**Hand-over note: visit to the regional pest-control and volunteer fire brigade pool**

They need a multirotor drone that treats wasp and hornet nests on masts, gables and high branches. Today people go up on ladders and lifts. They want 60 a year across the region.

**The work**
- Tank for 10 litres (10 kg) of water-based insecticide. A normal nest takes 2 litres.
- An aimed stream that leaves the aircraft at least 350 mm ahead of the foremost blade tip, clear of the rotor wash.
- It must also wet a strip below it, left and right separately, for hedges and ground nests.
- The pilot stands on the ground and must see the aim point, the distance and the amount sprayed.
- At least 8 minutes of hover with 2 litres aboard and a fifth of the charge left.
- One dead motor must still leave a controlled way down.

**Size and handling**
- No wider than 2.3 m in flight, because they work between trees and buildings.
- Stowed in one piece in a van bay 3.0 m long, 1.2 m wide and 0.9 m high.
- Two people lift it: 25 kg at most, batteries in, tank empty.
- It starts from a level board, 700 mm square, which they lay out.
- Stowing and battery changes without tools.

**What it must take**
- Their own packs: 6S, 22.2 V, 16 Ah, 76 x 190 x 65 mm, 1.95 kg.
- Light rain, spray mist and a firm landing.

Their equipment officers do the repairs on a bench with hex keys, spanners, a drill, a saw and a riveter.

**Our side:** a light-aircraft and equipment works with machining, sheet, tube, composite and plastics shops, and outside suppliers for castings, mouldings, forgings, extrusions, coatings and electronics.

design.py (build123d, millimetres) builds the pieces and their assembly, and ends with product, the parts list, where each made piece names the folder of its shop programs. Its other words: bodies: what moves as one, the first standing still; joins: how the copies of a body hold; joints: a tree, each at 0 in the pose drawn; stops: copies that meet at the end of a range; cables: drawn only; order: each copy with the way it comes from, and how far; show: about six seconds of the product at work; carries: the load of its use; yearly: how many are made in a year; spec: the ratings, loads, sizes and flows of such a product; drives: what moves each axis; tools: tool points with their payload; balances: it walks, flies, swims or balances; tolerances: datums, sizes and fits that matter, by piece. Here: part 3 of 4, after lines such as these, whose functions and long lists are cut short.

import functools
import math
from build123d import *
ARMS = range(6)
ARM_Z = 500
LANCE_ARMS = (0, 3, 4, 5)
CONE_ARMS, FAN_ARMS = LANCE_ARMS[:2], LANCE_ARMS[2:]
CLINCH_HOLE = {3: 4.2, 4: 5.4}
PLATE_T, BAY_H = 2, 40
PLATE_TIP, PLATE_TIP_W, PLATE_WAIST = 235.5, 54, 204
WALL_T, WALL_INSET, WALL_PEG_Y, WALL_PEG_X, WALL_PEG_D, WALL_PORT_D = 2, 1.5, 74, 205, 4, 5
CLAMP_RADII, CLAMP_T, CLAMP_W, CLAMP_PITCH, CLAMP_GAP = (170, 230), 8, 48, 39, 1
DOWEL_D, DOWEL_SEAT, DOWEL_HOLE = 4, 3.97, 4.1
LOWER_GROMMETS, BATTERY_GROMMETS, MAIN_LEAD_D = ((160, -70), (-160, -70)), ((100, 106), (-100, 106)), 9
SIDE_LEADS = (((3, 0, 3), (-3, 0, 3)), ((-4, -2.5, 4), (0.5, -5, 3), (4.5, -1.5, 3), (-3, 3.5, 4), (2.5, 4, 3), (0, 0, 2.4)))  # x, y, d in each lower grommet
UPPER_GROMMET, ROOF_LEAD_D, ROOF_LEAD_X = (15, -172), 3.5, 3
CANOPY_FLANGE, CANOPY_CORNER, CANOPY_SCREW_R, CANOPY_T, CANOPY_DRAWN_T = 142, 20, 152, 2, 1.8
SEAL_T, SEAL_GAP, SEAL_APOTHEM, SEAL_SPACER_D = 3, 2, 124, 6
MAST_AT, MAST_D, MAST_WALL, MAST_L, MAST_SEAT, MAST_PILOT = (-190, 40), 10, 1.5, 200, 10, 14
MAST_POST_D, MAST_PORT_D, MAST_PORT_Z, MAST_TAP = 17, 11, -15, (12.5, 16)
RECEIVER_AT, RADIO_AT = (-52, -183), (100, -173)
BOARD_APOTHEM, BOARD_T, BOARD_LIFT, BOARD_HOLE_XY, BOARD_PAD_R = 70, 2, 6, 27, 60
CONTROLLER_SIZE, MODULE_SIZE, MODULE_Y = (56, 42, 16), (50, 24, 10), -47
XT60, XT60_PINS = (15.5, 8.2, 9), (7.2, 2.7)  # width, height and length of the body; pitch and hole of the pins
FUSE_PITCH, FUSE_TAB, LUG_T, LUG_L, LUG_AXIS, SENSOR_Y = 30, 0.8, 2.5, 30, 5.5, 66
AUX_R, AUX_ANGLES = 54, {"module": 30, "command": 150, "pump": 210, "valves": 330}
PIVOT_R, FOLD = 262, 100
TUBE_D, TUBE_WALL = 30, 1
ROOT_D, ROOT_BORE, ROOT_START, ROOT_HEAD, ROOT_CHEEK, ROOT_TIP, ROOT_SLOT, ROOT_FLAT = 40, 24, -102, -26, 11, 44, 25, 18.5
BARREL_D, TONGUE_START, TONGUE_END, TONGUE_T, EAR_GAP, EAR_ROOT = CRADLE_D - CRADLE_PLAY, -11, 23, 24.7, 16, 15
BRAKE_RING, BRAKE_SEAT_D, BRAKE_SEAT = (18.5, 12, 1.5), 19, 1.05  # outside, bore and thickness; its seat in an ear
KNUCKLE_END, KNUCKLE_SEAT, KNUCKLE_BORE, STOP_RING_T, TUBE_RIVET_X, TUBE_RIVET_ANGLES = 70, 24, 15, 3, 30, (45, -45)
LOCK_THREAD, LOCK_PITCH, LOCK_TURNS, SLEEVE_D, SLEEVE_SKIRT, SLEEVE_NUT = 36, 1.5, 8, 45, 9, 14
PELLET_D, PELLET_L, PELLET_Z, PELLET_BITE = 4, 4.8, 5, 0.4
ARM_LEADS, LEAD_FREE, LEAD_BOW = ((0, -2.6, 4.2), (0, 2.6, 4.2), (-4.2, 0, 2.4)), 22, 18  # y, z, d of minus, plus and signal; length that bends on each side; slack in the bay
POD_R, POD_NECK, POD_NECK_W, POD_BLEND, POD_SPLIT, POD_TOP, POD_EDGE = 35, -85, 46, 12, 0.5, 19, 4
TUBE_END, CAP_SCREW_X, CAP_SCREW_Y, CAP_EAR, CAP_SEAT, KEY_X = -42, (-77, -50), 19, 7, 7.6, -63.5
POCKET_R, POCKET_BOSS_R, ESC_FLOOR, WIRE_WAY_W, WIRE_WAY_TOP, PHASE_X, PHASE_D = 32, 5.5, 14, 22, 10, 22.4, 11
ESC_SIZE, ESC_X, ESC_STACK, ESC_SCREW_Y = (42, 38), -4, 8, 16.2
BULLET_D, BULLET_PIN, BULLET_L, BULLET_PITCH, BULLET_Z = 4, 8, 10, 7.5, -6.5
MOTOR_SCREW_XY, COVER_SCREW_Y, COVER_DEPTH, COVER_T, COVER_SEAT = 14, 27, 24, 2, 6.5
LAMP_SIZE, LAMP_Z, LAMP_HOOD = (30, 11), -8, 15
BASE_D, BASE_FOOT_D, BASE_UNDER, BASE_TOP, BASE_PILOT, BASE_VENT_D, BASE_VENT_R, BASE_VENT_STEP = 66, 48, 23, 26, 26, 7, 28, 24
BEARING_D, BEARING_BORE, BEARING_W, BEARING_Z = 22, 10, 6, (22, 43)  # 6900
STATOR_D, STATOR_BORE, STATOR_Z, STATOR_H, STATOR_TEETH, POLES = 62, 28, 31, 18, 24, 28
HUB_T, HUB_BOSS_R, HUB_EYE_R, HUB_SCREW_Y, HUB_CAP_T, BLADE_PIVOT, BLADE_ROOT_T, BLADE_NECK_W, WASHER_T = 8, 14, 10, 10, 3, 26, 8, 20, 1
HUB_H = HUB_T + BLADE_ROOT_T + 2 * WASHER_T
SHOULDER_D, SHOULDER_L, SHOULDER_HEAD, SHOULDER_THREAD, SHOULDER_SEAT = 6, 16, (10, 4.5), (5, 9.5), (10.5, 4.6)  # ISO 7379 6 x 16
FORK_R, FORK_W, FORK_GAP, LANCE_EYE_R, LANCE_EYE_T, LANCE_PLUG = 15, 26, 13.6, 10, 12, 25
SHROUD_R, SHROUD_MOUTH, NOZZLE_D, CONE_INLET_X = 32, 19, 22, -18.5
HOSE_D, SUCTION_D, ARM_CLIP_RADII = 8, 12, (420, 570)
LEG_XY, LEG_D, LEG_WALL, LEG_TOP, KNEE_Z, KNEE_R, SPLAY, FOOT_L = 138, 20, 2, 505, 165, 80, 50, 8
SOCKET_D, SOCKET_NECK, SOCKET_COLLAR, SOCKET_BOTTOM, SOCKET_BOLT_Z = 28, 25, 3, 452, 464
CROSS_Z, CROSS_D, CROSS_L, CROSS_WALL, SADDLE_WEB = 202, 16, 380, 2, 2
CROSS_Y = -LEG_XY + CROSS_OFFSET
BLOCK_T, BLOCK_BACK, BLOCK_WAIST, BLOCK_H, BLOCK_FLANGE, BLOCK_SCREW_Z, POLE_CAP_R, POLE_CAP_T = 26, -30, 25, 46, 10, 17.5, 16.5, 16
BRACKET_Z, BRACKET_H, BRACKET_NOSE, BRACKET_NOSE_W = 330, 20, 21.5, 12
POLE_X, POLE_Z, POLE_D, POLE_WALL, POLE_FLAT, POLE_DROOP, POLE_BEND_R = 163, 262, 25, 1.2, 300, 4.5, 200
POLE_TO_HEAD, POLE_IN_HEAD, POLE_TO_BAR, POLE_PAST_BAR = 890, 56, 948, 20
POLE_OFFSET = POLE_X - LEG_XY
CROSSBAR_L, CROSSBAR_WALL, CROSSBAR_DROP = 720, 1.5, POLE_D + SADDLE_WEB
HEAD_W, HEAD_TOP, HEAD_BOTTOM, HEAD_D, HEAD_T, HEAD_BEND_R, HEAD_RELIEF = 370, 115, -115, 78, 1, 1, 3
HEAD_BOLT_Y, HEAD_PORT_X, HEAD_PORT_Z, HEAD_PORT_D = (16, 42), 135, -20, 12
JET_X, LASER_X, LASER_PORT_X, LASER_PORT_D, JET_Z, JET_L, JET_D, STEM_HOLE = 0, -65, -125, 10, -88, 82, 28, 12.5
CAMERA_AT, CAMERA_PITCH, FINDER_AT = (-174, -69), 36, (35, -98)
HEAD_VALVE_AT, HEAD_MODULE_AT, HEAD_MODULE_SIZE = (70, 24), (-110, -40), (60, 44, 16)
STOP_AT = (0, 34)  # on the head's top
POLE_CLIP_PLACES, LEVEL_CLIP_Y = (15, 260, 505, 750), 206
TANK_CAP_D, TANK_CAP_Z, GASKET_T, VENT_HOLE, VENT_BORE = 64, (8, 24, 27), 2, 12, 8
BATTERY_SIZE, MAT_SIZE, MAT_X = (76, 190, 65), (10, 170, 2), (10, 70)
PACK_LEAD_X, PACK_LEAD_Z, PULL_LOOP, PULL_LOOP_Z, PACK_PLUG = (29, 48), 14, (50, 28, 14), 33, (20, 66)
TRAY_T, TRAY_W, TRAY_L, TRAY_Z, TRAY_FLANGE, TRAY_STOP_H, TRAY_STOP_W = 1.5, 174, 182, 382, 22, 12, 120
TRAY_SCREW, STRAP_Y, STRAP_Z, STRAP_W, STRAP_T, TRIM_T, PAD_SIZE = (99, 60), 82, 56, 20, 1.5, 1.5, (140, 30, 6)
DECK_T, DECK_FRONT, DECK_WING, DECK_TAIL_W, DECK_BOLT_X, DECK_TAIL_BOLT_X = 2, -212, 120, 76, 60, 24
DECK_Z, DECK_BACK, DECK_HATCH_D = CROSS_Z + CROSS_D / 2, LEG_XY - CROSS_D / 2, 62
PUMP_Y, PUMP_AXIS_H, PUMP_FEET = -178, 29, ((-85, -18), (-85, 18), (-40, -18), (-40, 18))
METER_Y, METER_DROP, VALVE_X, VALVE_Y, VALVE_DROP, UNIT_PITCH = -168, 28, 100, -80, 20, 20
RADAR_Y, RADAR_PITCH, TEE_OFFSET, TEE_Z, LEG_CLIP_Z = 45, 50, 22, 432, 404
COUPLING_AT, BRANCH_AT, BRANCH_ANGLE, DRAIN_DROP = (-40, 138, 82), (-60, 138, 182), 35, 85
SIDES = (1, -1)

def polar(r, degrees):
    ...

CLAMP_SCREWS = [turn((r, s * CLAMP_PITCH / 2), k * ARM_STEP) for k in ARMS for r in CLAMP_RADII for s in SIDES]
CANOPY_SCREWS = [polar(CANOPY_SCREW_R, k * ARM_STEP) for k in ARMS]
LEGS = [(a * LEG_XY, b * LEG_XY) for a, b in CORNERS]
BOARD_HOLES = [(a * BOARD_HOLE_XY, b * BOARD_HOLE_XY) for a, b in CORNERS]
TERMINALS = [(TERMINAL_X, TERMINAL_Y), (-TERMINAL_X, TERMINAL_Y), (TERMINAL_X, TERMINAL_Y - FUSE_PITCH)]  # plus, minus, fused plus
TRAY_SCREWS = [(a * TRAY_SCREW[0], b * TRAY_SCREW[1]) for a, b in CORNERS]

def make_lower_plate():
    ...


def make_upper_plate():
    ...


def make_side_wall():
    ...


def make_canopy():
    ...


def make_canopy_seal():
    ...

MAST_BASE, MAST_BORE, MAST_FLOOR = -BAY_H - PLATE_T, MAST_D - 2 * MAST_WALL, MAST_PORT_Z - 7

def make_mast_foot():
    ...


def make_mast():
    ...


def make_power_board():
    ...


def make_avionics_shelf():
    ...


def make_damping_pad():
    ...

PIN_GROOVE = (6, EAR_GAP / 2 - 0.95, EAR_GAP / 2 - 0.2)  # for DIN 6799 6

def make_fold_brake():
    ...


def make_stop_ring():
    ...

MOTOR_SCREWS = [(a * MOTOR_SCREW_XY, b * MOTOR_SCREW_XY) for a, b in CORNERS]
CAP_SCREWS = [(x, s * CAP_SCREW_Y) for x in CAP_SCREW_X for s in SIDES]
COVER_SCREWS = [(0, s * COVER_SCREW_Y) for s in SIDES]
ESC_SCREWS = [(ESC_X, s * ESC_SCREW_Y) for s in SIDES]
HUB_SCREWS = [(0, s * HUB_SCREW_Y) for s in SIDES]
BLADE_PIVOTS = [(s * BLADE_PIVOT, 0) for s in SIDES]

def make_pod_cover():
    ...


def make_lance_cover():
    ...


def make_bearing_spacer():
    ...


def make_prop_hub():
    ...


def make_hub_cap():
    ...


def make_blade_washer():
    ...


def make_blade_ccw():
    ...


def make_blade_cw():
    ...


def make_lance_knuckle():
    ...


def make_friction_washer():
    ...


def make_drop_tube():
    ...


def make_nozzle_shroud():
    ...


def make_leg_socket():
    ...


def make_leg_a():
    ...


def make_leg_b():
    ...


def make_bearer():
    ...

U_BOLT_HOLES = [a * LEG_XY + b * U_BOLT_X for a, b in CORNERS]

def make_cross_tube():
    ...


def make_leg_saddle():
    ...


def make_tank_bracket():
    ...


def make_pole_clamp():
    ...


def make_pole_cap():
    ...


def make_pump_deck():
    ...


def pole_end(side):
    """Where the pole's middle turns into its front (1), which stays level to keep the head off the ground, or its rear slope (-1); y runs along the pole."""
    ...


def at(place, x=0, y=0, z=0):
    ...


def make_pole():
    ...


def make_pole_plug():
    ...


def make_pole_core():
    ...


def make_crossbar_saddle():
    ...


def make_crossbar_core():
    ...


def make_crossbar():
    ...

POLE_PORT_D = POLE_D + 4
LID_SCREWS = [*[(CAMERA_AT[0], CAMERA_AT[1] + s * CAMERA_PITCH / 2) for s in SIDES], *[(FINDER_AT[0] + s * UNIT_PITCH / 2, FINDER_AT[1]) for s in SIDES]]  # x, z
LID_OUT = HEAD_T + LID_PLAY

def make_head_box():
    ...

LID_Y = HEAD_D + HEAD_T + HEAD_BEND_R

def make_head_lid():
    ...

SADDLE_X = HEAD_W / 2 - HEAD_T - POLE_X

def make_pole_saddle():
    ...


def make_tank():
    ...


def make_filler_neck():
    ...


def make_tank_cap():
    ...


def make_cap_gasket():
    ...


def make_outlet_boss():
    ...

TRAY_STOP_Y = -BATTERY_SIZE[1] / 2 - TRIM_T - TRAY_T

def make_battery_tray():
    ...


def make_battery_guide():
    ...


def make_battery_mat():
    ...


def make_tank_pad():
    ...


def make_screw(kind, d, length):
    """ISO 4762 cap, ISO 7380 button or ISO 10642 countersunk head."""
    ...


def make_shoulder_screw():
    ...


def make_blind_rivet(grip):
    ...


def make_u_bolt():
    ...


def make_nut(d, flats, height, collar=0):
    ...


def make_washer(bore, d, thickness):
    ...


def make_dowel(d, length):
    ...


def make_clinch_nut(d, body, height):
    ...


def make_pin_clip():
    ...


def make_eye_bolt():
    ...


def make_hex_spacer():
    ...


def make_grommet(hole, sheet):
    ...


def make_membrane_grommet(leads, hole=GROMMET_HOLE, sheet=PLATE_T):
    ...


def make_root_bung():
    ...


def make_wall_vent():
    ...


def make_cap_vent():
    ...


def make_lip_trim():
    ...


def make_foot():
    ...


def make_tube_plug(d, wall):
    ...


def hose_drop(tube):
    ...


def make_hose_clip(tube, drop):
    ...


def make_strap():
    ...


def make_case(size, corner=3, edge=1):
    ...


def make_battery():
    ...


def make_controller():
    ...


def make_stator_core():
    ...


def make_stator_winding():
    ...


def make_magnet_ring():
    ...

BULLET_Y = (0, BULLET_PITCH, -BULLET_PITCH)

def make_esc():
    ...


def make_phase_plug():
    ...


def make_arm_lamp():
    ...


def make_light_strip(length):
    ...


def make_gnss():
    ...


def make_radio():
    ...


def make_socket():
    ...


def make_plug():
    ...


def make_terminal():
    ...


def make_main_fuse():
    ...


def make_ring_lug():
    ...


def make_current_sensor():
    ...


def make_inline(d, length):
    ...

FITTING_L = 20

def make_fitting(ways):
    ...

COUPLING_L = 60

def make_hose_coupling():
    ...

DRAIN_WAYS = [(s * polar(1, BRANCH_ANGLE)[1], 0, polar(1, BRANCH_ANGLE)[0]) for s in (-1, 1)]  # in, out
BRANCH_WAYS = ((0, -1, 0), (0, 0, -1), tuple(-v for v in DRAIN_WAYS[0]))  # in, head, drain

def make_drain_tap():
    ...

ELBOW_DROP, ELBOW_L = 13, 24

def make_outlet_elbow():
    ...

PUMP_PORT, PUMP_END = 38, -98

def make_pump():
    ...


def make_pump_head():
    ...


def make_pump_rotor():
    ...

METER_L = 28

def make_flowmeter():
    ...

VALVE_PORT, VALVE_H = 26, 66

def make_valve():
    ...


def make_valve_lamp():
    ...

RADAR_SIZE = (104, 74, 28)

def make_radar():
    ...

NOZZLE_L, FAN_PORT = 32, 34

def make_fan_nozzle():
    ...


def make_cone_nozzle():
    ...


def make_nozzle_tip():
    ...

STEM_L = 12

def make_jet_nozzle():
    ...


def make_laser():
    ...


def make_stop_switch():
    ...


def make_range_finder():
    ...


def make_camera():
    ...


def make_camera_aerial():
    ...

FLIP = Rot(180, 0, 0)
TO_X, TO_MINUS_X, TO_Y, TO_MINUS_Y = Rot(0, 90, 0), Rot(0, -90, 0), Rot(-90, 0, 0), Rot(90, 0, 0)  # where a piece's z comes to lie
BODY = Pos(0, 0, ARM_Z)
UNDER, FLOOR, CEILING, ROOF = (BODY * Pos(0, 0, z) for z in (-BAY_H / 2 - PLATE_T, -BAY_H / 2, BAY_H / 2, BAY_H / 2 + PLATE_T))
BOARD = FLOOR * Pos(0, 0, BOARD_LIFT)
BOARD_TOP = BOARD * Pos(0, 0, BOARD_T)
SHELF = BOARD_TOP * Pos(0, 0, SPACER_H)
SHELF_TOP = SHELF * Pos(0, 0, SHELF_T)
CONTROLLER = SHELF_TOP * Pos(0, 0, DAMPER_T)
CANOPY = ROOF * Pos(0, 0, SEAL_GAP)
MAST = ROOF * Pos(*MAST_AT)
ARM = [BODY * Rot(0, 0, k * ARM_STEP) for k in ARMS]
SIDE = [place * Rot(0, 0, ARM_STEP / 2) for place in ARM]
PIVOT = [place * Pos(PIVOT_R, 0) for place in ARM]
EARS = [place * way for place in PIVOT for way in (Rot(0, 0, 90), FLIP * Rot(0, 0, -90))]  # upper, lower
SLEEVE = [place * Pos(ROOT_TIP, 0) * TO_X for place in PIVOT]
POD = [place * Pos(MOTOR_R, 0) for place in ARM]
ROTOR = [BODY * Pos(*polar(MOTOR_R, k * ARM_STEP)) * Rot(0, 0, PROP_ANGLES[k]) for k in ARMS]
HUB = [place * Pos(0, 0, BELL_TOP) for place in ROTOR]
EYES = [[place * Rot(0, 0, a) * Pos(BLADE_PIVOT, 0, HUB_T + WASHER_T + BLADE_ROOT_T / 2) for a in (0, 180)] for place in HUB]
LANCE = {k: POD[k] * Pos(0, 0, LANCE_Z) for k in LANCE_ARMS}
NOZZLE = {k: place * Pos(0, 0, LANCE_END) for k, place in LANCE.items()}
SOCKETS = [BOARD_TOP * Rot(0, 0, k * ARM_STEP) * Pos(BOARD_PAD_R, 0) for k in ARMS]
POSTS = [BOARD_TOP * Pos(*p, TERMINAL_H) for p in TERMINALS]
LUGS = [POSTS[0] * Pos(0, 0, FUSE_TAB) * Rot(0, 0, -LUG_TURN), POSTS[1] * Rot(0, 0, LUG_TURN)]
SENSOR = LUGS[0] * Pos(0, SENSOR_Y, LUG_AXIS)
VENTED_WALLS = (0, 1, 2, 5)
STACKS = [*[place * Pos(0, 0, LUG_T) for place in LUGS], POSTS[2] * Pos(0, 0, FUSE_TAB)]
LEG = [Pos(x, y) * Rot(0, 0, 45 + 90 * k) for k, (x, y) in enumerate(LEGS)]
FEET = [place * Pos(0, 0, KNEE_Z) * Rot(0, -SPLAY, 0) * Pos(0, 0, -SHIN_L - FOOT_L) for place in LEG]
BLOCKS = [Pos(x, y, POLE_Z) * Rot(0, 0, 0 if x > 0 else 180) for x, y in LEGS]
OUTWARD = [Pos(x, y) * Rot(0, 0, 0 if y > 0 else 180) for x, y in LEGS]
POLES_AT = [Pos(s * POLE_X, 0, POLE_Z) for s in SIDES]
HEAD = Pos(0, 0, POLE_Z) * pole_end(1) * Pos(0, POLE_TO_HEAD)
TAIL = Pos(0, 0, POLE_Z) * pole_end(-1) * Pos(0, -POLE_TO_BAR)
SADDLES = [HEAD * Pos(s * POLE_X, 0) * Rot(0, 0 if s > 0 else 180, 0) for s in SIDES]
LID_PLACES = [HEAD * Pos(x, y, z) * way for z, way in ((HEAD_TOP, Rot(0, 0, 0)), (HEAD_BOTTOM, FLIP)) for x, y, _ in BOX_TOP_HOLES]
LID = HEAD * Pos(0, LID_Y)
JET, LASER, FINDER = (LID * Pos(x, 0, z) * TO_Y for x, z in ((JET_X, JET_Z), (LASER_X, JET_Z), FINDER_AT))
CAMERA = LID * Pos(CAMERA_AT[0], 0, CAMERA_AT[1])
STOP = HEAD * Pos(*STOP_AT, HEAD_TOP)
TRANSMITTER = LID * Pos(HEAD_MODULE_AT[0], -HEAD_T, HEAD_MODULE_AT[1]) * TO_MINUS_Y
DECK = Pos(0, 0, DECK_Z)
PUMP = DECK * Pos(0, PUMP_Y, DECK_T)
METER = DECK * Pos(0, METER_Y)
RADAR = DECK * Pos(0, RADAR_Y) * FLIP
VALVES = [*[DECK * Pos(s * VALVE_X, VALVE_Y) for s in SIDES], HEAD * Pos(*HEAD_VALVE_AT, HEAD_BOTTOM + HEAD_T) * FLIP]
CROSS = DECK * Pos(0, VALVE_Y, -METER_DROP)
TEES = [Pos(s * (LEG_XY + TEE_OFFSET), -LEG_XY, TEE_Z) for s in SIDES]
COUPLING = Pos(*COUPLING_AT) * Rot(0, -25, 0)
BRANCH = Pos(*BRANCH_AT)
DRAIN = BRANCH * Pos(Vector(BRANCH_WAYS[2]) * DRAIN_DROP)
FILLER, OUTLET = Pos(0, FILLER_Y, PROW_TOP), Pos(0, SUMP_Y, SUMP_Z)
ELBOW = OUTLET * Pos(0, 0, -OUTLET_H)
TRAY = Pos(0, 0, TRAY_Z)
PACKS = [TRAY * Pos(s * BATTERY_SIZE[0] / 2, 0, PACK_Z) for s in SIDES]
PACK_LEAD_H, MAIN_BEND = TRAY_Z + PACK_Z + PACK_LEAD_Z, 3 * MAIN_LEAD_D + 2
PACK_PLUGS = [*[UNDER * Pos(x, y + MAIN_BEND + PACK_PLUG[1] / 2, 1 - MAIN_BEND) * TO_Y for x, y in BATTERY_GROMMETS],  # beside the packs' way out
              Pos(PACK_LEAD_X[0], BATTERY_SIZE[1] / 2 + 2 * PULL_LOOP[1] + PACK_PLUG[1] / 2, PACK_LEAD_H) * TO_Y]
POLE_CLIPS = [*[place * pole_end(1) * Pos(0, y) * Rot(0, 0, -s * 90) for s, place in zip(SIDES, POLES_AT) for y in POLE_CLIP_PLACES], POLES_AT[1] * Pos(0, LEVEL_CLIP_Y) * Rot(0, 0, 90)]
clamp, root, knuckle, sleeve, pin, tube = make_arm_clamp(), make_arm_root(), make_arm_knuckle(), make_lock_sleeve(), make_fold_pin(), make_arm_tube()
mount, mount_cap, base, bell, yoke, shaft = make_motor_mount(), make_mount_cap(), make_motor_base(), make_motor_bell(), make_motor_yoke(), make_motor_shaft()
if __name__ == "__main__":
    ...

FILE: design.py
    pod_cover, lance_cover, hub, hub_cap, blade_ccw, blade_cw = make_pod_cover(), make_lance_cover(), make_prop_hub(), make_hub_cap(), make_blade_ccw(), make_blade_cw()
    core, winding, magnets, esc, lamp = make_stator_core(), make_stator_winding(), make_magnet_ring(), make_esc(), make_arm_lamp()
    wall, socket, leg_a, leg_b, bearer, block, pole_cap = make_side_wall(), make_leg_socket(), make_leg_a(), make_leg_b(), make_bearer(), make_pole_clamp(), make_pole_cap()
    pole, saddle, lance_knuckle, drop_tube, shroud = make_pole(), make_pole_saddle(), make_lance_knuckle(), make_drop_tube(), make_nozzle_shroud()
    screw, washer, fitting = functools.cache(make_screw), functools.cache(make_washer), functools.cache(make_fitting)
    nut4, nut5, nut8, nut12 = make_nut(4, 7, 3.2, 1.8), make_nut(5, 8, 4.7, 1.5), make_nut(8, 13, 6.8, 2.4), make_nut(12, 18, 6)
    clinch3, clinch4, dowel, clip, pellet = make_clinch_nut(3, 6.3, 1.5), make_clinch_nut(4, 7.9, 2), make_dowel(DOWEL_D, 8), make_pin_clip(), make_dowel(PELLET_D, PELLET_L)
    spacer, pole_grommet, small_grommet, foot, eye_bolt = make_hex_spacer(), make_grommet(POLE_PORT_D, HEAD_T), make_grommet(HEAD_PORT_D + 2, HEAD_T), make_foot(), make_eye_bolt()
    battery_grommet, bung, wall_vent, brake = make_membrane_grommet([(0, 0, MAIN_LEAD_D)]), make_root_bung(), make_wall_vent(), make_fold_brake()
    phase_plug, blade_bolt, u_bolt, rivet = make_phase_plug(), make_shoulder_screw(), make_u_bolt(), make_blind_rivet((BARREL_D - TUBE_D) / 2 + TUBE_WALL)
    arm_clip, pole_clip, leg_clip = make_hose_clip(TUBE_D, hose_drop(TUBE_D)), make_hose_clip(POLE_D, hose_drop(POLE_D)), make_hose_clip(LEG_D, TEE_OFFSET)
    battery, pack_plug, terminal, lug = make_battery(), make_inline(*PACK_PLUG), make_terminal(), make_ring_lug()
    motor_socket, motor_plug, valve, valve_lamp = make_socket(), make_plug(), make_valve(), make_valve_lamp()
    bearing_spacer, blade_washer, friction_washer, bracket = make_bearing_spacer(), make_blade_washer(), make_friction_washer(), make_tank_bracket()
    leg_saddle, bar_saddle, bar_core, pole_core = make_leg_saddle(), make_crossbar_saddle(), make_crossbar_core(), make_pole_core()
    stop_ring, fan_nozzle, cone_nozzle, tip = make_stop_ring(), make_fan_nozzle(), make_cone_nozzle(), make_nozzle_tip()
    mat, pole_plug, bar_plug, tube_plug = make_battery_mat(), make_pole_plug(), make_tube_plug(POLE_D, CROSSBAR_WALL), make_tube_plug(CROSS_D, CROSS_WALL)

    assembly = Compound(children=[
        UNDER * make_lower_plate(),  # Lower plate-1
        CEILING * make_upper_plate(),  # Upper plate-1
        *[place * wall for place in SIDE],  # Side wall
        *[place * Pos(r, 0) * Rot(a, 0, 0) * Plane.YZ.location * clamp for place in ARM for r in CLAMP_RADII for a in (180, 0)],  # Arm clamp
        *[place * Pos(CLAMP_RADII[1], 0, -BAY_H / 2) * dowel for place in ARM],  # Root dowel
        *[ROOF * Pos(*p) * screw("cap", 4, 50) for p in CLAMP_SCREWS],  # Clamp screw
        *[UNDER * Pos(*p) * FLIP * nut4 for p in CLAMP_SCREWS],  # Clamp nut
        UNDER * Pos(*LOWER_GROMMETS[0]) * make_membrane_grommet(SIDE_LEADS[0]),  # Grommet-1
        UNDER * Pos(*LOWER_GROMMETS[1]) * make_membrane_grommet(SIDE_LEADS[1]),  # Harness grommet-1
        *[UNDER * Pos(*p) * battery_grommet for p in BATTERY_GROMMETS],  # Battery grommet
        CEILING * Pos(*UPPER_GROMMET) * make_membrane_grommet([(s * ROOF_LEAD_X, 0, ROOF_LEAD_D) for s in SIDES]),  # Roof grommet-1
        *[SIDE[k] * Pos(PLATE_WAIST - WALL_INSET, 0) * TO_X * wall_vent for k in VENTED_WALLS],  # Wall vent
        SIDE[4] * Pos(0, 0, -4) * make_light_strip(132),  # Front light-1
        SIDE[3] * make_light_strip(50),  # Side light-1
        ROOF * make_canopy_seal(),  # Canopy seal-1
        *[ROOF * Pos(*p) * washer(3.2, SEAL_SPACER_D, SEAL_GAP) for p in CANOPY_SCREWS],  # Canopy spacer
        CANOPY * make_canopy(),  # Canopy-1
        *[CEILING * Pos(*p) * FLIP * clinch3 for p in CANOPY_SCREWS],  # Canopy nut
        *[CANOPY * Pos(*p, CANOPY_T) * screw("button", 3, 8) for p in CANOPY_SCREWS],  # Canopy screw
        MAST * make_mast_foot(),  # Mast foot-1
        UNDER * Pos(*MAST_AT) * FLIP * screw("button", 6, 12),  # Mast screw-1
        MAST * Pos(MAST_BORE / 2, 0, MAST_PORT_Z) * TO_X * washer(MAST_PORT_D - 1.6, MAST_PORT_D - 0.1, 7),  # Mast bush-1
        MAST * Pos(0, 0, MAST_SEAT) * make_mast(),  # Mast-1
        MAST * Pos(0, 0, MAST_SEAT + MAST_L) * make_gnss(),  # Satellite receiver-1
        ROOF * Pos(*RECEIVER_AT) * make_case((34, 22, 46), 6, 3),  # Receiver-1
        ROOF * Pos(*RADIO_AT) * make_radio(),  # Telemetry radio-1
        *[UNDER * Pos(*p) * washer(3, CLINCH_HOLE[3], PLATE_T + BOARD_LIFT) for p in BOARD_HOLES],  # Board standoff
        BOARD * make_power_board(),  # Power board-1
        *[place * motor_socket for place in SOCKETS],  # Motor socket
        *[place * motor_plug for place in SOCKETS],  # Motor plug
        *[BOARD_TOP * Pos(*p) * terminal for p in TERMINALS],  # Power terminal
        POSTS[0] * Pos(0, -FUSE_PITCH / 2) * make_main_fuse(),  # Main fuse-1
        *[place * lug for place in LUGS],  # Ring lug
        *[place * washer(6.4, 12, 0.5) for place in STACKS],  # Terminal washer
        *[place * Pos(0, 0, 0.5) * screw("button", 6, 12) for place in STACKS],  # Terminal screw
        SENSOR * make_current_sensor(),  # Current sensor-1
        *[BOARD_TOP * Pos(*p) * spacer for p in BOARD_HOLES],  # Hex spacer
        SHELF * make_avionics_shelf(),  # Avionics shelf-1
        *[SHELF_TOP * Pos(*p) * screw("button", 3, 8) for p in BOARD_HOLES],  # Shelf screw
        SHELF_TOP * make_damping_pad(),  # Damping pad-1
        CONTROLLER * make_controller(),  # Flight controller-1
        SHELF_TOP * Pos(0, MODULE_Y) * make_case(MODULE_SIZE),  # Power module-1

        *[place * root for place in PIVOT],  # Arm root
        *[place * Pos(ROOT_START, 0) * bung for place in PIVOT],  # Root bung
        *[place * pin for place in EARS],  # Fold pin
        *[place * Pos(0, 0, PIN_GROOVE[1]) * clip for place in EARS],  # Pin clip
        *[place * knuckle for place in PIVOT],  # Arm knuckle
        *[place * Pos(0, 0, TONGUE_T / 2 - BRAKE_SEAT) * brake for place in EARS],  # Fold brake
        *[place * Pos(TUBE_RIVET_X, 0) * Rot(a - 90, 0, 0) * Pos(0, 0, BARREL_D / 2) * rivet for place in PIVOT for a in TUBE_RIVET_ANGLES],  # Tube rivet
        *[place * sleeve for place in SLEEVE],  # Lock sleeve
        *[place * Pos(PELLET_BITE - LOCK_THREAD / 2, 0, PELLET_Z) * TO_MINUS_X * pellet for place in SLEEVE],  # Lock pellet
        *[place * Pos(KNUCKLE_END, 0) * TO_X * stop_ring for place in PIVOT],  # Stop ring
        *[place * Pos(KNUCKLE_SEAT, 0) * tube for place in PIVOT],  # Arm tube
        *[ARM[k] * Pos(r, 0) * arm_clip for k in LANCE_ARMS for r in ARM_CLIP_RADII],  # Arm clip
        *[place * mount for place in POD],  # Motor mount
        *[place * mount_cap for place in POD],  # Mount cap
        *[place * Pos(*p, -CAP_EAR) * FLIP * screw("cap", 4, 16) for place in POD for p in CAP_SCREWS],  # Mount screw
        *[place * Pos(KEY_X, 0, -POD_TOP) * FLIP * screw("button", 4, 6) for place in POD],  # Key screw
        *[place * Pos(PHASE_X, 0, ESC_FLOOR) * washer(PHASE_D - 1.6, PHASE_D - 0.1, BASE_TOP - ESC_FLOOR) for place in POD],  # Phase sleeve
        *[place * Pos(ESC_X, 0, ESC_FLOOR) * esc for place in POD],  # Speed controller
        *[place * Pos(*p, ESC_FLOOR - ESC_STACK) * FLIP * screw("cap", 3, 12) for place in POD for p in ESC_SCREWS],  # Controller screw
        *[place * Pos(ESC_X, y, BULLET_Z) * TO_X * phase_plug for place in POD for y in BULLET_Y],  # Phase plug
        *[POD[k] * pod_cover for k in ARMS if k not in LANCE_ARMS],  # Pod cover
        *[POD[k] * lance_cover for k in LANCE_ARMS],  # Lance cover
        *[place * Pos(*p, POD_SPLIT - COVER_SEAT) * FLIP * screw("cap", 3, 12) for place in POD for p in COVER_SCREWS],  # Cover screw
        *[place * Pos(POD_R - 2, 0, LAMP_Z) * lamp for place in POD],  # Arm lamp
        *[place * base for place in POD],  # Motor base
        *[place * Pos(*p, ESC_FLOOR + 0.12) * FLIP * screw("countersunk", 4, 12) for place in POD for p in MOTOR_SCREWS],  # Motor screw
        *[place * Pos(0, 0, STATOR_Z) * core for place in POD],  # Stator core
        *[place * Pos(0, 0, STATOR_Z) * winding for place in POD],  # Stator winding
        *[place * Pos(0, 0, z) * washer(14.4, BEARING_D, BEARING_W) for place in POD for z in BEARING_Z],  # Bearing outer ring
        *[place * Pos(0, 0, z) * washer(BEARING_BORE, 13.8, BEARING_W) for place in POD for z in BEARING_Z],  # Bearing inner ring
        *[place * bearing_spacer for place in ROTOR],  # Bearing spacer
        *[place * shaft for place in ROTOR],  # Motor shaft
        *[place * Pos(0, 0, BEARING_Z[0]) * FLIP * washer(6.4, 12, 1.6) for place in ROTOR],  # Shaft washer
        *[place * Pos(0, 0, BEARING_Z[0] - 1.6) * FLIP * screw("button", 6, 12) for place in ROTOR],  # Shaft screw
        *[place * bell for place in ROTOR],  # Motor bell
        *[place * yoke for place in ROTOR],  # Motor yoke
        *[place * Pos(0, 0, STATOR_Z) * magnets for place in ROTOR],  # Magnet ring
        *[place * hub for place in HUB],  # Prop hub
        *[place * Pos(0, 0, HUB_H) * hub_cap for place in HUB],  # Hub cap
        *[place * Pos(*p, HUB_H + HUB_CAP_T) * screw("cap", 4, 30) for place in HUB for p in HUB_SCREWS],  # Hub screw
        *[place * Pos(*p, SHOULDER_SEAT[1]) * FLIP * blade_bolt for place in HUB for p in BLADE_PIVOTS],  # Blade bolt
        *[place * Pos(*p, HUB_H + HUB_CAP_T) * nut5 for place in HUB for p in BLADE_PIVOTS],  # Blade nut
        *[eye * Pos(0, 0, z) * blade_washer for pair in EYES for eye in pair for z in (-BLADE_ROOT_T / 2 - WASHER_T, BLADE_ROOT_T / 2)],  # Blade washer
        *[eye * blade_ccw for pair in EYES[0::2] for eye in pair],  # Blade CCW
        *[eye * blade_cw for pair in EYES[1::2] for eye in pair],  # Blade CW

        *[place * lance_knuckle for place in LANCE.values()],  # Lance knuckle
        *[place * way * Pos(0, 0, LANCE_EYE_T / 2) * friction_washer for place in LANCE.values() for way in (TO_MINUS_Y, TO_Y)],  # Friction washer
        *[place * way * Pos(0, 0, FORK_W / 2) * washer(5.3, 10, WASHER_T) for place in LANCE.values() for way in (TO_MINUS_Y, TO_Y)],  # Lance washer
        *[place * Pos(0, -FORK_W / 2 - WASHER_T) * TO_MINUS_Y * screw("button", 5, 35) for place in LANCE.values()],  # Lance bolt
        *[place * Pos(0, FORK_W / 2 + WASHER_T) * TO_Y * nut5 for place in LANCE.values()],  # Lance nut
        *[place * drop_tube for place in NOZZLE.values()],  # Drop tube
        *[NOZZLE[k] * cone_nozzle for k in CONE_ARMS],  # Cone nozzle
        *[NOZZLE[k] * Pos(0, 0, -NOZZLE_L) * tip for k in CONE_ARMS],  # Cone tip
        *[NOZZLE[k] * Pos(0, 0, 2 - SHROUD_R) * shroud for k in CONE_ARMS],  # Nozzle shroud
        *[NOZZLE[k] * fan_nozzle for k in FAN_ARMS],  # Fan nozzle
        *[NOZZLE[k] * Pos(0, 0, -NOZZLE_L) * tip for k in FAN_ARMS],  # Fan tip

        *[place * leg_a for place in LEG[0::2]],  # Leg A
        *[place * leg_b for place in LEG[1::2]],  # Leg B
        *[place * foot for place in FEET],  # Foot
        *[BODY * Pos(*p) * socket for p in LEGS],  # Leg socket
        *[ROOF * Pos(*p) * screw("button", 6, 16) for p in LEGS],  # Socket screw
        *[place * Pos(0, 0, SOCKET_BOLT_Z) * way * Pos(0, 0, SOCKET_NECK / 2) * washer(4.3, 9, 0.8) for place in OUTWARD for way in (TO_Y, TO_MINUS_Y)],  # Leg washer
        *[place * Pos(0, SOCKET_NECK / 2 + 0.8, SOCKET_BOLT_Z) * TO_Y * screw("button", 4, 35) for place in OUTWARD],  # Leg bolt
        *[place * Pos(0, -SOCKET_NECK / 2 - 0.8, SOCKET_BOLT_Z) * TO_MINUS_Y * nut4 for place in OUTWARD],  # Leg nut
        *[Pos(s * LEG_XY, -LEG_XY, LEG_CLIP_Z) * Rot(0, -s * 90, 0) * leg_clip for s in SIDES],  # Leg clip

        *[place * Pos(0, 0, BRACKET_Z) * Rot(0, 180 * (n % 2), 0) * bracket for n, place in enumerate(OUTWARD)],  # Tank bracket
        *[place * block for place in BLOCKS],  # Pole clamp
        *[place * Pos(0, BLOCK_T / 2, z) * TO_Y * screw("button", 4, 35) for z in (POLE_Z, BRACKET_Z) for place in OUTWARD],  # Block bolt
        *[place * Pos(0, -BLOCK_T / 2, z) * TO_MINUS_Y * nut4 for z in (POLE_Z, BRACKET_Z) for place in OUTWARD],  # Block nut
        *[place * Pos(POLE_OFFSET, 0) * pole_cap for place in BLOCKS],  # Pole cap
        *[place * Pos(POLE_OFFSET + POLE_CAP_R, 0, s * BLOCK_SCREW_Z) * TO_X * screw("cap", 4, 25) for place in BLOCKS for s in SIDES],  # Pole screw
        *[Pos(0, s * LEG_XY, POLE_Z) * bearer for s in SIDES],  # Bearer
        *[Pos(s * LEG_XY, (LEG_D + SADDLE_WEB) / 2 - LEG_XY, CROSS_Z) * TO_Y * leg_saddle for s in SIDES],  # Leg saddle
        Pos(0, CROSS_Y, CROSS_Z) * make_cross_tube(),  # Cross tube-1
        *[Pos(s * CROSS_L / 2, CROSS_Y, CROSS_Z) * Rot(0, s * 90, 0) * tube_plug for s in SIDES],  # Tube plug
        *[Pos(*p, CROSS_Z) * u_bolt for p in LEGS[2:]],  # Cross bolt
        *[Pos(x, CROSS_Y + CROSS_D / 2, CROSS_Z) * TO_Y * nut4 for x in U_BOLT_HOLES],  # Cross nut
        DECK * make_pump_deck(),  # Pump deck-1
        *[DECK * Pos(s * DECK_BOLT_X, CROSS_Y, DECK_T) * screw("button", 4, 25) for s in SIDES],  # Deck bolt
        *[Pos(s * DECK_TAIL_BOLT_X, DECK_BACK - DECK_T, POLE_Z) * TO_MINUS_Y * screw("button", 4, 25) for s in SIDES],  # Deck bolt
        *[DECK * Pos(s * DECK_BOLT_X, CROSS_Y, -CROSS_D) * FLIP * nut4 for s in SIDES],  # Deck nut
        *[Pos(s * DECK_TAIL_BOLT_X, DECK_BACK + CROSS_D, POLE_Z) * TO_Y * nut4 for s in SIDES],  # Deck nut
        PUMP * make_pump(),  # Pump motor-1
        PUMP * make_pump_head(),  # Pump head-1
        PUMP * make_pump_rotor(),  # Pump rotor-1
        METER * make_flowmeter(),  # Flowmeter-1
        RADAR * make_radar(),  # Terrain radar-1
        *[place * valve for place in VALVES],  # Valve
        *[place * valve_lamp for place in VALVES],  # Valve lamp
        *[PUMP * Pos(*p, -DECK_T) * FLIP * screw("button", 4, 8) for p in PUMP_FEET],  # Pump screw
        *[METER * Pos(s * UNIT_PITCH / 2, 0, DECK_T) * screw("button", 4, 8) for s in SIDES],  # Unit screw
        *[DECK * Pos(s * RADAR_PITCH / 2, RADAR_Y, DECK_T) * screw("button", 4, 8) for s in SIDES],  # Unit screw
        *[place * Pos(0, s * UNIT_PITCH / 2, DECK_T) * screw("button", 4, 8) for place in VALVES[:2] for s in SIDES],  # Unit screw
        CROSS * fitting(((1, 0, 0), (-1, 0, 0), (0, 1, 0), (0, -1, 0))),  # Hose cross-1
        *[place * fitting(((0, 1, 0), (0, -1, 0), (0, 0, -1))) for place in TEES],  # Hose tee
        COUPLING * make_hose_coupling(),  # Hose coupling-1
        BRANCH * fitting(BRANCH_WAYS),  # Hose branch-1
        DRAIN * make_drain_tap(),  # Drain tap-1

        make_tank(),  # Tank-1
        FILLER * make_filler_neck(),  # Filler neck-1
        FILLER * make_tank_cap(),  # Tank cap-1
        FILLER * Pos(0, 0, TANK_CAP_Z[1] - GASKET_T) * make_cap_gasket(),  # Cap gasket-1
        FILLER * Pos(0, 0, TANK_CAP_Z[1]) * make_cap_vent(),  # Cap vent-1
        OUTLET * make_outlet_boss(),  # Outlet boss-1
        ELBOW * make_outlet_elbow(),  # Outlet elbow-1
        TRAY * make_battery_tray(),  # Battery tray-1
        *[FLOOR * Pos(*p) * clinch4 for p in TRAY_SCREWS],  # Tray nut
        *[UNDER * Pos(*p, -TRAY_T) * FLIP * screw("button", 4, 6) for p in TRAY_SCREWS],  # Tray screw
        TRAY * Pos(0, TRAY_STOP_Y + TRAY_T / 2, TRAY_STOP_H) * make_lip_trim(),  # Lip trim-1
        UNDER * make_battery_guide(),  # Battery guide-1
        TRAY * FLIP * make_tank_pad(),  # Tank pad-1
        *[TRAY * Pos(s * x, 0, TRAY_T) * mat for s in SIDES for x in MAT_X],  # Battery mat
        *[place * battery for place in PACKS],  # Battery
        TRAY * Pos(0, 0, STRAP_Z) * make_strap(),  # Battery strap-1
        *[place * pack_plug for place in PACK_PLUGS],  # Battery plug

        *[place * pole for place in POLES_AT],  # Pole
        *[place * pole_clip for place in POLE_CLIPS],  # Pole clip
        *[TAIL * Pos(s * POLE_X, -POLE_PAST_BAR) * TO_MINUS_Y * pole_plug for s in SIDES],  # Pole plug
        *[HEAD * Pos(s * POLE_X, POLE_IN_HEAD) * TO_Y * Rot(0, 0, 90) * pole_core for s in SIDES],  # Pole core
        *[TAIL * Pos(s * POLE_X, 0, -CROSSBAR_DROP / 2) * FLIP * bar_saddle for s in SIDES],  # Crossbar saddle
        TAIL * Pos(0, 0, -CROSSBAR_DROP) * make_crossbar(),  # Crossbar-1
        *[TAIL * Pos(s * POLE_X, 0, -CROSSBAR_DROP) * TO_X * bar_core for s in SIDES],  # Crossbar core
        *[TAIL * Pos(s * CROSSBAR_L / 2, 0, -CROSSBAR_DROP) * Rot(0, s * 90, 0) * bar_plug for s in SIDES],  # Crossbar plug
        *[TAIL * Pos(s * POLE_X, 0, POLE_D / 2) * eye_bolt for s in SIDES],  # Eye bolt
        *[TAIL * Pos(s * POLE_X, 0, -CROSSBAR_DROP - POLE_D / 2) * FLIP * nut8 for s in SIDES],  # Eye nut
        HEAD * make_head_box(),  # Head box-1
        HEAD * make_head_lid(),  # Head lid-1
        *[place * saddle for place in SADDLES],  # Pole saddle
        *[place * Pos(SADDLE_X + HEAD_T, y) * TO_X * screw("button", 4, 40) for place in SADDLES for y in HEAD_BOLT_Y],  # Head bolt
        *[place * Pos(-POLE_D / 2, y) * TO_MINUS_X * nut4 for place in SADDLES for y in HEAD_BOLT_Y],  # Head nut
        *[place * Pos(0, 0, -HEAD_T) * FLIP * clinch3 for place in LID_PLACES],  # Lid nut
        *[place * Pos(0, 0, LID_OUT) * screw("button", 3, 6) for place in LID_PLACES],  # Lid screw
        *[HEAD * Pos(s * HEAD_PORT_X, 0, HEAD_PORT_Z) * TO_Y * small_grommet for s in SIDES],  # Head grommet
        *[HEAD * Pos(s * POLE_X, 0) * TO_Y * pole_grommet for s in SIDES],  # Pole grommet
        LID * Pos(LASER_PORT_X, 0, JET_Z) * TO_MINUS_Y * make_grommet(LASER_PORT_D, HEAD_T),  # Lid grommet-1
        JET * make_jet_nozzle(),  # Jet nozzle-1
        LASER * make_laser(),  # Aiming laser-1
        STOP * make_stop_switch(),  # Stop switch-1
        *[place * Pos(0, 0, -HEAD_T) * FLIP * nut12 for place in (JET, LASER, STOP)],  # Stem nut
        FINDER * make_range_finder(),  # Range finder-1
        CAMERA * make_camera(),  # Camera-1
        CAMERA * make_camera_aerial(),  # Camera aerial-1
        TRANSMITTER * make_case(HEAD_MODULE_SIZE),  # Head module-1
        *[VALVES[2] * Pos(0, s * UNIT_PITCH / 2, HEAD_T) * screw("button", 4, 8) for s in SIDES],  # Head screw
        *[LID * Pos(x, -HEAD_T, z) * TO_MINUS_Y * screw("button", 4, 8) for x, z in LID_SCREWS],  # Head screw
    ])

# ---------------------------------------------------------------- leads and hoses
# Supply: two 6S 16 Ah packs in series, 44.4 V (42 to 50.4); hover takes 70 A with 2 litres aboard and 104 A with a full tank, full thrust 280 A for seconds.
# 25 mm2 silicone leads (250 A) run through three 300 A anti-spark plugs, any of which isolates the aircraft, to 300 A terminals on the power board.
# The slow 200 A fuse there is rated under all of them, and passes 280 A for seconds. By the Hall sensor on the plus lead the flight controller keeps the lasting draw to 170 A.
# 44.4 V, 6 x 17 A (47 A peak): power board, XT60, 12 AWG through bung, fold axis and arm to each 80 A speed controller; three plugged phases to its stator.
# 5 V, 0.2 A in each pod: the speed controller's own 5 V output to the arm lamp.
# 44.4 V, 2 A, fused: power board to the pump, whose driver is built in. 44.4 V, 3 x 0.15 A: three FETs on the power board to the valves and their lamps.
# 10 V, 5 mA, on the power board only: three gate drivers, whose inputs take the flight controller's 3.3 V outputs and are pulled low without them.
# 5 V, 3 A and 12 V, 2 A: power module, fused on the power board; 5 V to flight controller, receivers, radio, current sensor, flowmeter and radar; 12 V to the lights and the head module.
# The head module passes 12 V to the camera, makes 5 V for laser and range finder, and sends video and range. The flight controller sends pulses to the speed controllers and the pump.
# The pump runs only while a valve is open. The pilot disarms by radio, and pump and valves fall off without a signal.
# The stop switch on the head has a changeover contact on two inputs of the flight controller, which stops the motors when both have changed for 1 s at less than 40 A.
# Signal leads, and all leads but those of packs, drives and arm lamps, hold supply, return and signal cores in one sheath; their small plugs are left out

RED, BLACK, GREY, CLEAR_HOSE = "red rubber", "black rubber", "grey rubber", "#b9bcb4 plastic"


def on(body, place, *points):
    return [(body, at(place, *p)) for p in points]


def fixed(*points, place=Pos()):
    return on("frame", place, *points)


def lead(d, finish, way):
    """A lead along straight runs, with each corner rounded to five diameters or as far as the runs allow."""
    points = [Vector(p) for _, p in way]
    runs = [b - a for a, b in zip(points, points[1:])]
    ways = [run.normalized() for run in runs]
    needs = [0, *(5 * d * math.tan(math.radians(a.get_angle(b)) / 2) + d / 2 for a, b in zip(ways, ways[1:])), 0]
    shares = [min(1, 0.98 * run.length / (a + b or 1)) for run, a, b in zip(runs, needs, needs[1:])]
    through = [(way[0][0], points[0], ways[0])]
    for k in range(1, len(way) - 1):
        back = needs[k] * min(shares[k - 1], shares[k])
        through += [(way[k][0], points[k] - ways[k - 1] * back, ways[k - 1]), (way[k][0], points[k] + ways[k] * back, ways[k])]
    through.append((way[-1][0], points[-1], ways[-1]))
    return {"d": d, "finish": finish, "through": [[body, [round(v, 2) for v in p], [round(v, 3) for v in w]] for body, p, w in through]}


PORT_Z = CONTROLLER.position.Z - ARM_Z + CONTROLLER_SIZE[2] / 2
PLUG_Z = BOARD_TOP.position.Z - ARM_Z + XT60[1] / 2
AUX_Z = BOARD_TOP.position.Z - ARM_Z + 6
MODULE_Z = SHELF_TOP.position.Z - ARM_Z + MODULE_SIZE[2] / 2
PORT_X, PORT_Y = CONTROLLER_SIZE[0] / 2 - 2, CONTROLLER_SIZE[1] / 2 - 2
ESC_IN = ESC_X - ESC_SIZE[0] / 2
AUX = {name: polar(AUX_R, angle) for name, angle in AUX_ANGLES.items()}
SIGNAL_PORTS = ((1, 0), (1, 14), (-1, 14), (-1, 0), (-1, -14), (1, -14))


def through_arm(k, y, z):
    """Through the bung, across the fold's axis between the two pins, and along the tube to the speed controller. Folded, it bends at R 18 and has 12 mm to spare."""
    arm = f"arm {k + 1}"
    return on("frame", PIVOT[k], (ROOT_START - 14, y, z), (-LEAD_FREE, y, z)) + on(arm, PIVOT[k], (LEAD_FREE, y, z)) + on(arm, POD[k], (ESC_IN, y, z))


def arm_leads(k):
    arm, (side, port_y) = f"arm {k + 1}", SIGNAL_PORTS[k]
    plug = BOARD_PAD_R + XT60[2] + 21
    leads = [lead(d, finish, on("frame", ARM[k], (plug, s * XT60_PINS[0] / 2, PLUG_Z), (plug + 10, s * XT60_PINS[0] / 2, PLUG_Z), (plug + 34, LEAD_BOW + s * 2, PLUG_Z / 2 + z)) + through_arm(k, y, z))
             for s, (y, z, d), finish in zip((-1, 1), ARM_LEADS, (BLACK, RED))]
    y, z, d = ARM_LEADS[2]
    leads.append(lead(d, GREY, fixed((side * PORT_X, port_y, PORT_Z), (side * (PORT_X + 20), port_y, PORT_Z), place=BODY) + on("frame", ARM[k], (plug + 26, y, 17)) + through_arm(k, y, z)))
    for (dx, dy), y in zip((polar(2.45, angle) for angle in (0, 120, 240)), BULLET_Y):
        x = PHASE_X + dx
        leads.append(lead(4.2, BLACK, on(arm, POD[k], (x, dy, STATOR_Z - 2.5), (x, dy, ESC_FLOOR - 1), (x, y, BULLET_Z), (ESC_X + BULLET_L, y, BULLET_Z))))
    return leads + [lead(1.6, finish, on(arm, POD[k], (10, y, ESC_FLOOR - ESC_STACK), (10, y, LAMP_Z), (POD_R - 2, y, LAMP_Z))) for y, finish in ((12, RED), (-12, BLACK))]


def lance_hose(k):
    side = 1 if POD[k].position.X > 0 else -1
    way, arm, lance, z = -1 if k in FAN_ARMS else 1, f"arm {k + 1}", f"lance {k + 1}", -hose_drop(TUBE_D)
    start = fixed((0, way * FITTING_L, 0), (0, way * (FITTING_L + 30), 0), place=TEES[side < 0])
    along = on("frame", ARM[k], (PIVOT_R - 18, 0, -52)) + on(arm, ARM[k], (PIVOT_R + 70, 0, -34), (ARM_CLIP_RADII[0] - 35, 0, z), (ARM_CLIP_RADII[1] + 25, 0, z))
    if k in CONE_ARMS:
        end = on(arm, POD[k], (CONE_INLET_X - 12, 0, -50)) + on(lance, NOZZLE[k], (CONE_INLET_X, 0, 110), (CONE_INLET_X, 0, -15))
    else:
        end = on(arm, POD[k], (-40, 14, -62)) + on(lance, NOZZLE[k], (0, 85, 105), (0, 85, -14), (0, FAN_PORT, -14))
    return lead(HOSE_D, CLEAR_HOSE, start + along + end)


def down_the_side(side, n, z):
    """Through a grommet of the lower plate, down beside the tank and outside the pole."""
    (x, y), (dx, dy, _) = LOWER_GROMMETS[side < 0], SIDE_LEADS[side < 0][n]
    return fixed((x + dx, y + dy, ARM_Z + 8), (x + dx, y + dy, 350), (side * 186 + dx, y + dy + 14, 300), (side * 186 + dx, y + dy + 14, z))


def from_board(name, dy=0):
    return fixed((AUX[name][0], AUX[name][1] + dy, AUX_Z), (AUX[name][0], AUX[name][1] + dy, 14), place=BODY)


def from_controller(side, y):
    return fixed((side * PORT_X, y, PORT_Z), (side * (PORT_X + 30), y, PORT_Z), (side * 95, -40, 9), place=BODY)


def along_pole(side, start, end, dx=0, dz=0):
    """Through the clips under a pole, and into the head."""
    level, z = POLES_AT[side < 0], dz - hose_drop(POLE_D)
    return (fixed((dx, start, z), place=level) + fixed((dx, 0, z), (dx, POLE_CLIP_PLACES[-1] + 15, z), place=level * pole_end(1))
            + fixed((side * HEAD_PORT_X + dx, -30, HEAD_PORT_Z + dz), (side * HEAD_PORT_X + dx, end, HEAD_PORT_Z + dz), place=HEAD))


def pack_leads():
    pack_y, out = BATTERY_SIZE[1] / 2, []
    for s, plug, ring_lug, grommet, finish in zip(SIDES, PACK_PLUGS, LUGS, BATTERY_GROMMETS, (RED, BLACK)):
        (x, y, z), barrel = plug.position, at(ring_lug, 0, LUG_L, LUG_AXIS)
        near_end, far_end, pack_x = y - PACK_PLUG[1] / 2, y + PACK_PLUG[1] / 2, s * PACK_LEAD_X[1]
        out.append(lead(MAIN_LEAD_D, finish, fixed(barrel, (*grommet, barrel[2]), (*grommet, z), (x, near_end, z))))
        out.append(lead(MAIN_LEAD_D, finish, fixed((pack_x, pack_y, PACK_LEAD_H), (pack_x, far_end + 40, PACK_LEAD_H), (x, far_end + 40, z), (x, far_end, z))))
    x, y, z = PACK_PLUGS[2].position  # series link
    near_end, far_end = y - PACK_PLUG[1] / 2, y + PACK_PLUG[1] / 2
    return out + [lead(MAIN_LEAD_D, BLACK, fixed((x, pack_y, z), (x, near_end, z))),
                  lead(MAIN_LEAD_D, RED, fixed((-x, pack_y, z), (-x, far_end + MAIN_BEND, z), (x, far_end + MAIN_BEND, z), (x, far_end, z)))]


def head_leads():
    """What goes to the lid has a loop, so that the lid can be lifted off."""
    (x, z), (w, h, t), (valve_x, valve_y) = HEAD_MODULE_AT, HEAD_MODULE_SIZE, HEAD_VALVE_AT
    back, middle, coil_z = LID_Y - HEAD_T - t, LID_Y - HEAD_T - t / 2, HEAD_BOTTOM + HEAD_T + 50
    return [
        lead(4, BLACK, fixed((-MODULE_SIZE[0] / 2, MODULE_Y, MODULE_Z), (-70, MODULE_Y, MODULE_Z), (-100, -55, 13), place=BODY) + down_the_side(-1, 3, 226) + fixed((-182, LEG_XY, 226))
             + along_pole(-1, LEVEL_CLIP_Y - 20, 30, -1.7) + fixed((x, 30, 40), (x, middle, 40), (x, middle, z + h / 2), place=HEAD)),
        lead(3, BLACK, from_board("valves", -5) + fixed((40, -86, -4), (-110, -86, -4), place=BODY) + down_the_side(-1, 4, 222) + fixed((-177, LEG_XY, 222))
             + along_pole(-1, LEVEL_CLIP_Y - 20, 20, 2) + fixed((x, 8, coil_z), (valve_x - 60, 8, coil_z), (valve_x - 35, valve_y, coil_z), (valve_x - 15, valve_y, coil_z), place=HEAD)),
        lead(2.4, GREY, fixed((-16, -PORT_Y, PORT_Z), (-16, -68, PORT_Z), (-70, -68, PORT_Z - 1), (-100, -68, 12), place=BODY) + down_the_side(-1, 5, 218) + fixed((-179, LEG_XY, 218))
             + along_pole(-1, LEVEL_CLIP_Y - 20, 46, 0, -2.8) + fixed((-60, 46, 80), (*STOP_AT, 80), (*STOP_AT, HEAD_TOP - STEM_L), place=HEAD)),
        lead(3, BLACK, fixed((x - 20, back, z - 10), (x - 20, 40, z - 10), (CAMERA_AT[0], 40, CAMERA_AT[1]), (CAMERA_AT[0], LID_Y, CAMERA_AT[1]), place=HEAD)),
        lead(6, BLACK, fixed((x + 10, back, z - 10), (x + 10, 36, z - 10), (LASER_PORT_X, 36, JET_Z), (LASER_PORT_X, LID_Y + 58, JET_Z), (LASER_X - JET_D / 2, LID_Y + 58, JET_Z), place=HEAD)),
        lead(3, BLACK, fixed((x + w / 2, middle, z), (10, middle, z), (FINDER_AT[0], 52, z - 20), (FINDER_AT[0], 52, FINDER_AT[1]), (FINDER_AT[0], LID_Y, FINDER_AT[1]), place=HEAD)),
    ]


def in_line(place, way, *lengths):
    """Points on the line of a port."""
    return fixed(*[tuple(Vector(way) * length) for length in lengths], place=place)


def hoses():
    """Tank, strainer, pump, flowmeter, cross; from there a valve for each side's lances, and by way of the drain's branch one in the head for the jet."""
    pump_z, meter_z, valve_z = PUMP.position.Z + PUMP_AXIS_H, DECK_Z - METER_DROP, DECK_Z - VALVE_DROP
    (valve_x, valve_y), port_z, tail = HEAD_VALVE_AT, HEAD_BOTTOM + HEAD_T + VALVE_DROP, in_line(DRAIN, DRAIN_WAYS[1], FITTING_L, 45)
    ways = [
        fixed((0, PUMP_Y - PUMP_PORT, pump_z), (0, PUMP_Y - PUMP_PORT - 32, pump_z), (0, PUMP_Y - PUMP_PORT - 32, meter_z), (0, METER_Y - METER_L, meter_z)),
        fixed((0, METER_Y + METER_L, meter_z), (0, VALVE_Y - FITTING_L, meter_z)),
        *[fixed((s * FITTING_L, VALVE_Y, meter_z), (s * 34, VALVE_Y, meter_z), (s * 60, VALVE_Y, valve_z), (s * (VALVE_X - VALVE_PORT), VALVE_Y, valve_z)) for s in SIDES],
        *[fixed((s * (VALVE_X + VALVE_PORT), VALVE_Y, valve_z), (s * 183, VALVE_Y, valve_z), (s * 183, VALVE_Y - 10, 290)) + in_line(tee, (0, 0, -1), 62, FITTING_L) for s, tee in zip(SIDES, TEES)],
        fixed((0, VALVE_Y + FITTING_L, meter_z), (0, VALVE_Y + 46, meter_z), (BRANCH_AT[0], VALVE_Y + 46, meter_z)) + in_line(BRANCH, BRANCH_WAYS[0], FITTING_L),
        in_line(BRANCH, BRANCH_WAYS[2], FITTING_L) + in_line(DRAIN, DRAIN_WAYS[0], FITTING_L),
        tail + fixed((tail[1][1][0], 100, DECK_Z - 20), (tail[1][1][0], 100, DECK_Z + 30)),  # the drain's tail is parked in a window of the deck
        in_line(BRANCH, BRANCH_WAYS[1], FITTING_L) + in_line(COUPLING, (0, 0, 1), 47, COUPLING_L / 2 - 8),
        in_line(COUPLING, (0, 0, -1), COUPLING_L / 2 - 8, COUPLING_L / 2, 74) + fixed((70, 170, 85)) + along_pole(1, POLE_FLAT - 45, 42)
        + fixed((HEAD_PORT_X, valve_y, port_z), (valve_x + VALVE_PORT, valve_y, port_z), place=HEAD),
        fixed((valve_x - VALVE_PORT, valve_y, port_z), (JET_X - 56, valve_y, port_z), (JET_X - 56, valve_y, -6), (JET_X, 38, -6), (JET_X, 38, JET_Z), (JET_X, LID_Y - STEM_L, JET_Z), place=HEAD),
    ]
    suction = fixed((0, -ELBOW_L, -ELBOW_DROP), (0, -ELBOW_L - 16, -ELBOW_DROP), place=ELBOW) + fixed((0, PUMP_Y + PUMP_PORT + 16, pump_z), (0, PUMP_Y + PUMP_PORT, pump_z))
    return [lead(SUCTION_D, CLEAR_HOSE, suction), *[lead(HOSE_D, CLEAR_HOSE, way) for way in ways], *[lance_hose(k) for k in LANCE_ARMS]]


def cables():
    pump_z, meter_z, coil_z, mast_port = PUMP.position.Z + PUMP_AXIS_H, DECK_Z - METER_DROP, DECK_Z - 50, MAST_PORT_Z - 1
    return [
        *[x for k in ARMS for x in arm_leads(k)], *pack_leads(), *head_leads(), *hoses(),
        lead(3.5, RED, from_board("module") + fixed((68, 0, 14), (68, MODULE_Y, MODULE_Z), (MODULE_SIZE[0] / 2, MODULE_Y, MODULE_Z), place=BODY)),
        lead(3.5, BLACK, fixed((-8, MODULE_Y + MODULE_SIZE[1] / 2, MODULE_Z + 3), (-8, -PORT_Y, PORT_Z - 1), place=BODY)),
        lead(2.4, GREY, fixed((-16, PORT_Y, PORT_Z), (-16, 42, PORT_Z), (AUX["command"][0], 42, PORT_Z), (*AUX["command"], 16), (*AUX["command"], AUX_Z), place=BODY)),
        lead(2.4, GREY, in_line(SENSOR, (0, 0, 1), 10, 26) + fixed((16, 50, PORT_Z + 6), (16, 34, PORT_Z), (16, PORT_Y, PORT_Z), place=BODY)),
        lead(3, BLACK, fixed((-PORT_X, 7, PORT_Z), (-60, 7, PORT_Z), place=BODY)
             + fixed((80, 0, mast_port), (12, 0, mast_port), (0, 0, mast_port), (0, 0, MAST_SEAT + MAST_L), place=MAST)),
        *[lead(ROOF_LEAD_D, BLACK, fixed((x, -PORT_Y, PORT_Z), (x, -70, PORT_Z), (x, -112, -4), *[(UPPER_GROMMET[0] + s * ROOF_LEAD_X, UPPER_GROMMET[1], z) for z in (-4, top)],
                                         ((UPPER_GROMMET[0] + unit[0]) / 2, UPPER_GROMMET[1], top + 18), (*unit, top), (*unit, BAY_H / 2 + PLATE_T + h), place=BODY))
          for s, x, unit, h, top in ((-1, 8, RECEIVER_AT, 46, 108), (1, 16, RADIO_AT, 38, 96))],
        lead(3.5, BLACK, fixed((-6, MODULE_Y - MODULE_SIZE[1] / 2, MODULE_Z), (-6, -80, MODULE_Z), (0, -115, 0), (0, WALL_INSET - PLATE_WAIST, 0), place=BODY)),
        lead(3.5, BLACK, fixed((-MODULE_SIZE[0] / 2, MODULE_Y - 6, MODULE_Z), (-50, MODULE_Y - 6, MODULE_Z), place=BODY) + fixed((120, 0, 0), (PLATE_WAIST - WALL_INSET, 0, 0), place=SIDE[3])),
        lead(4, BLACK, from_board("pump") + down_the_side(-1, 0, 228) + fixed((-120, -100, 226), (-115, PUMP_Y, pump_z), (PUMP_END, PUMP_Y, pump_z))),
        lead(3, BLACK, from_board("valves", 5) + down_the_side(1, 0, coil_z) + fixed((VALVE_X + 15, VALVE_Y, coil_z))),
        lead(3, BLACK, from_board("valves") + fixed((40, -78, 2), (-110, -78, 2), place=BODY) + down_the_side(-1, 1, coil_z) + fixed((-VALVE_X - 15, VALVE_Y, coil_z))),
        lead(3, BLACK, from_controller(1, -7) + down_the_side(1, 1, 168) + fixed((60, -45, 168), (50, METER_Y, meter_z), (15, METER_Y, meter_z))),
        lead(3, BLACK, from_controller(-1, -7) + down_the_side(-1, 2, 200) + fixed((-110, RADAR_Y, 200), (-RADAR_SIZE[0] / 2, RADAR_Y, 200))),
    ]


# ---------------------------------------------------------------- product

def some(piece, count, first=1):
    return [f"{piece}-{n}" for n in range(first, first + count)]
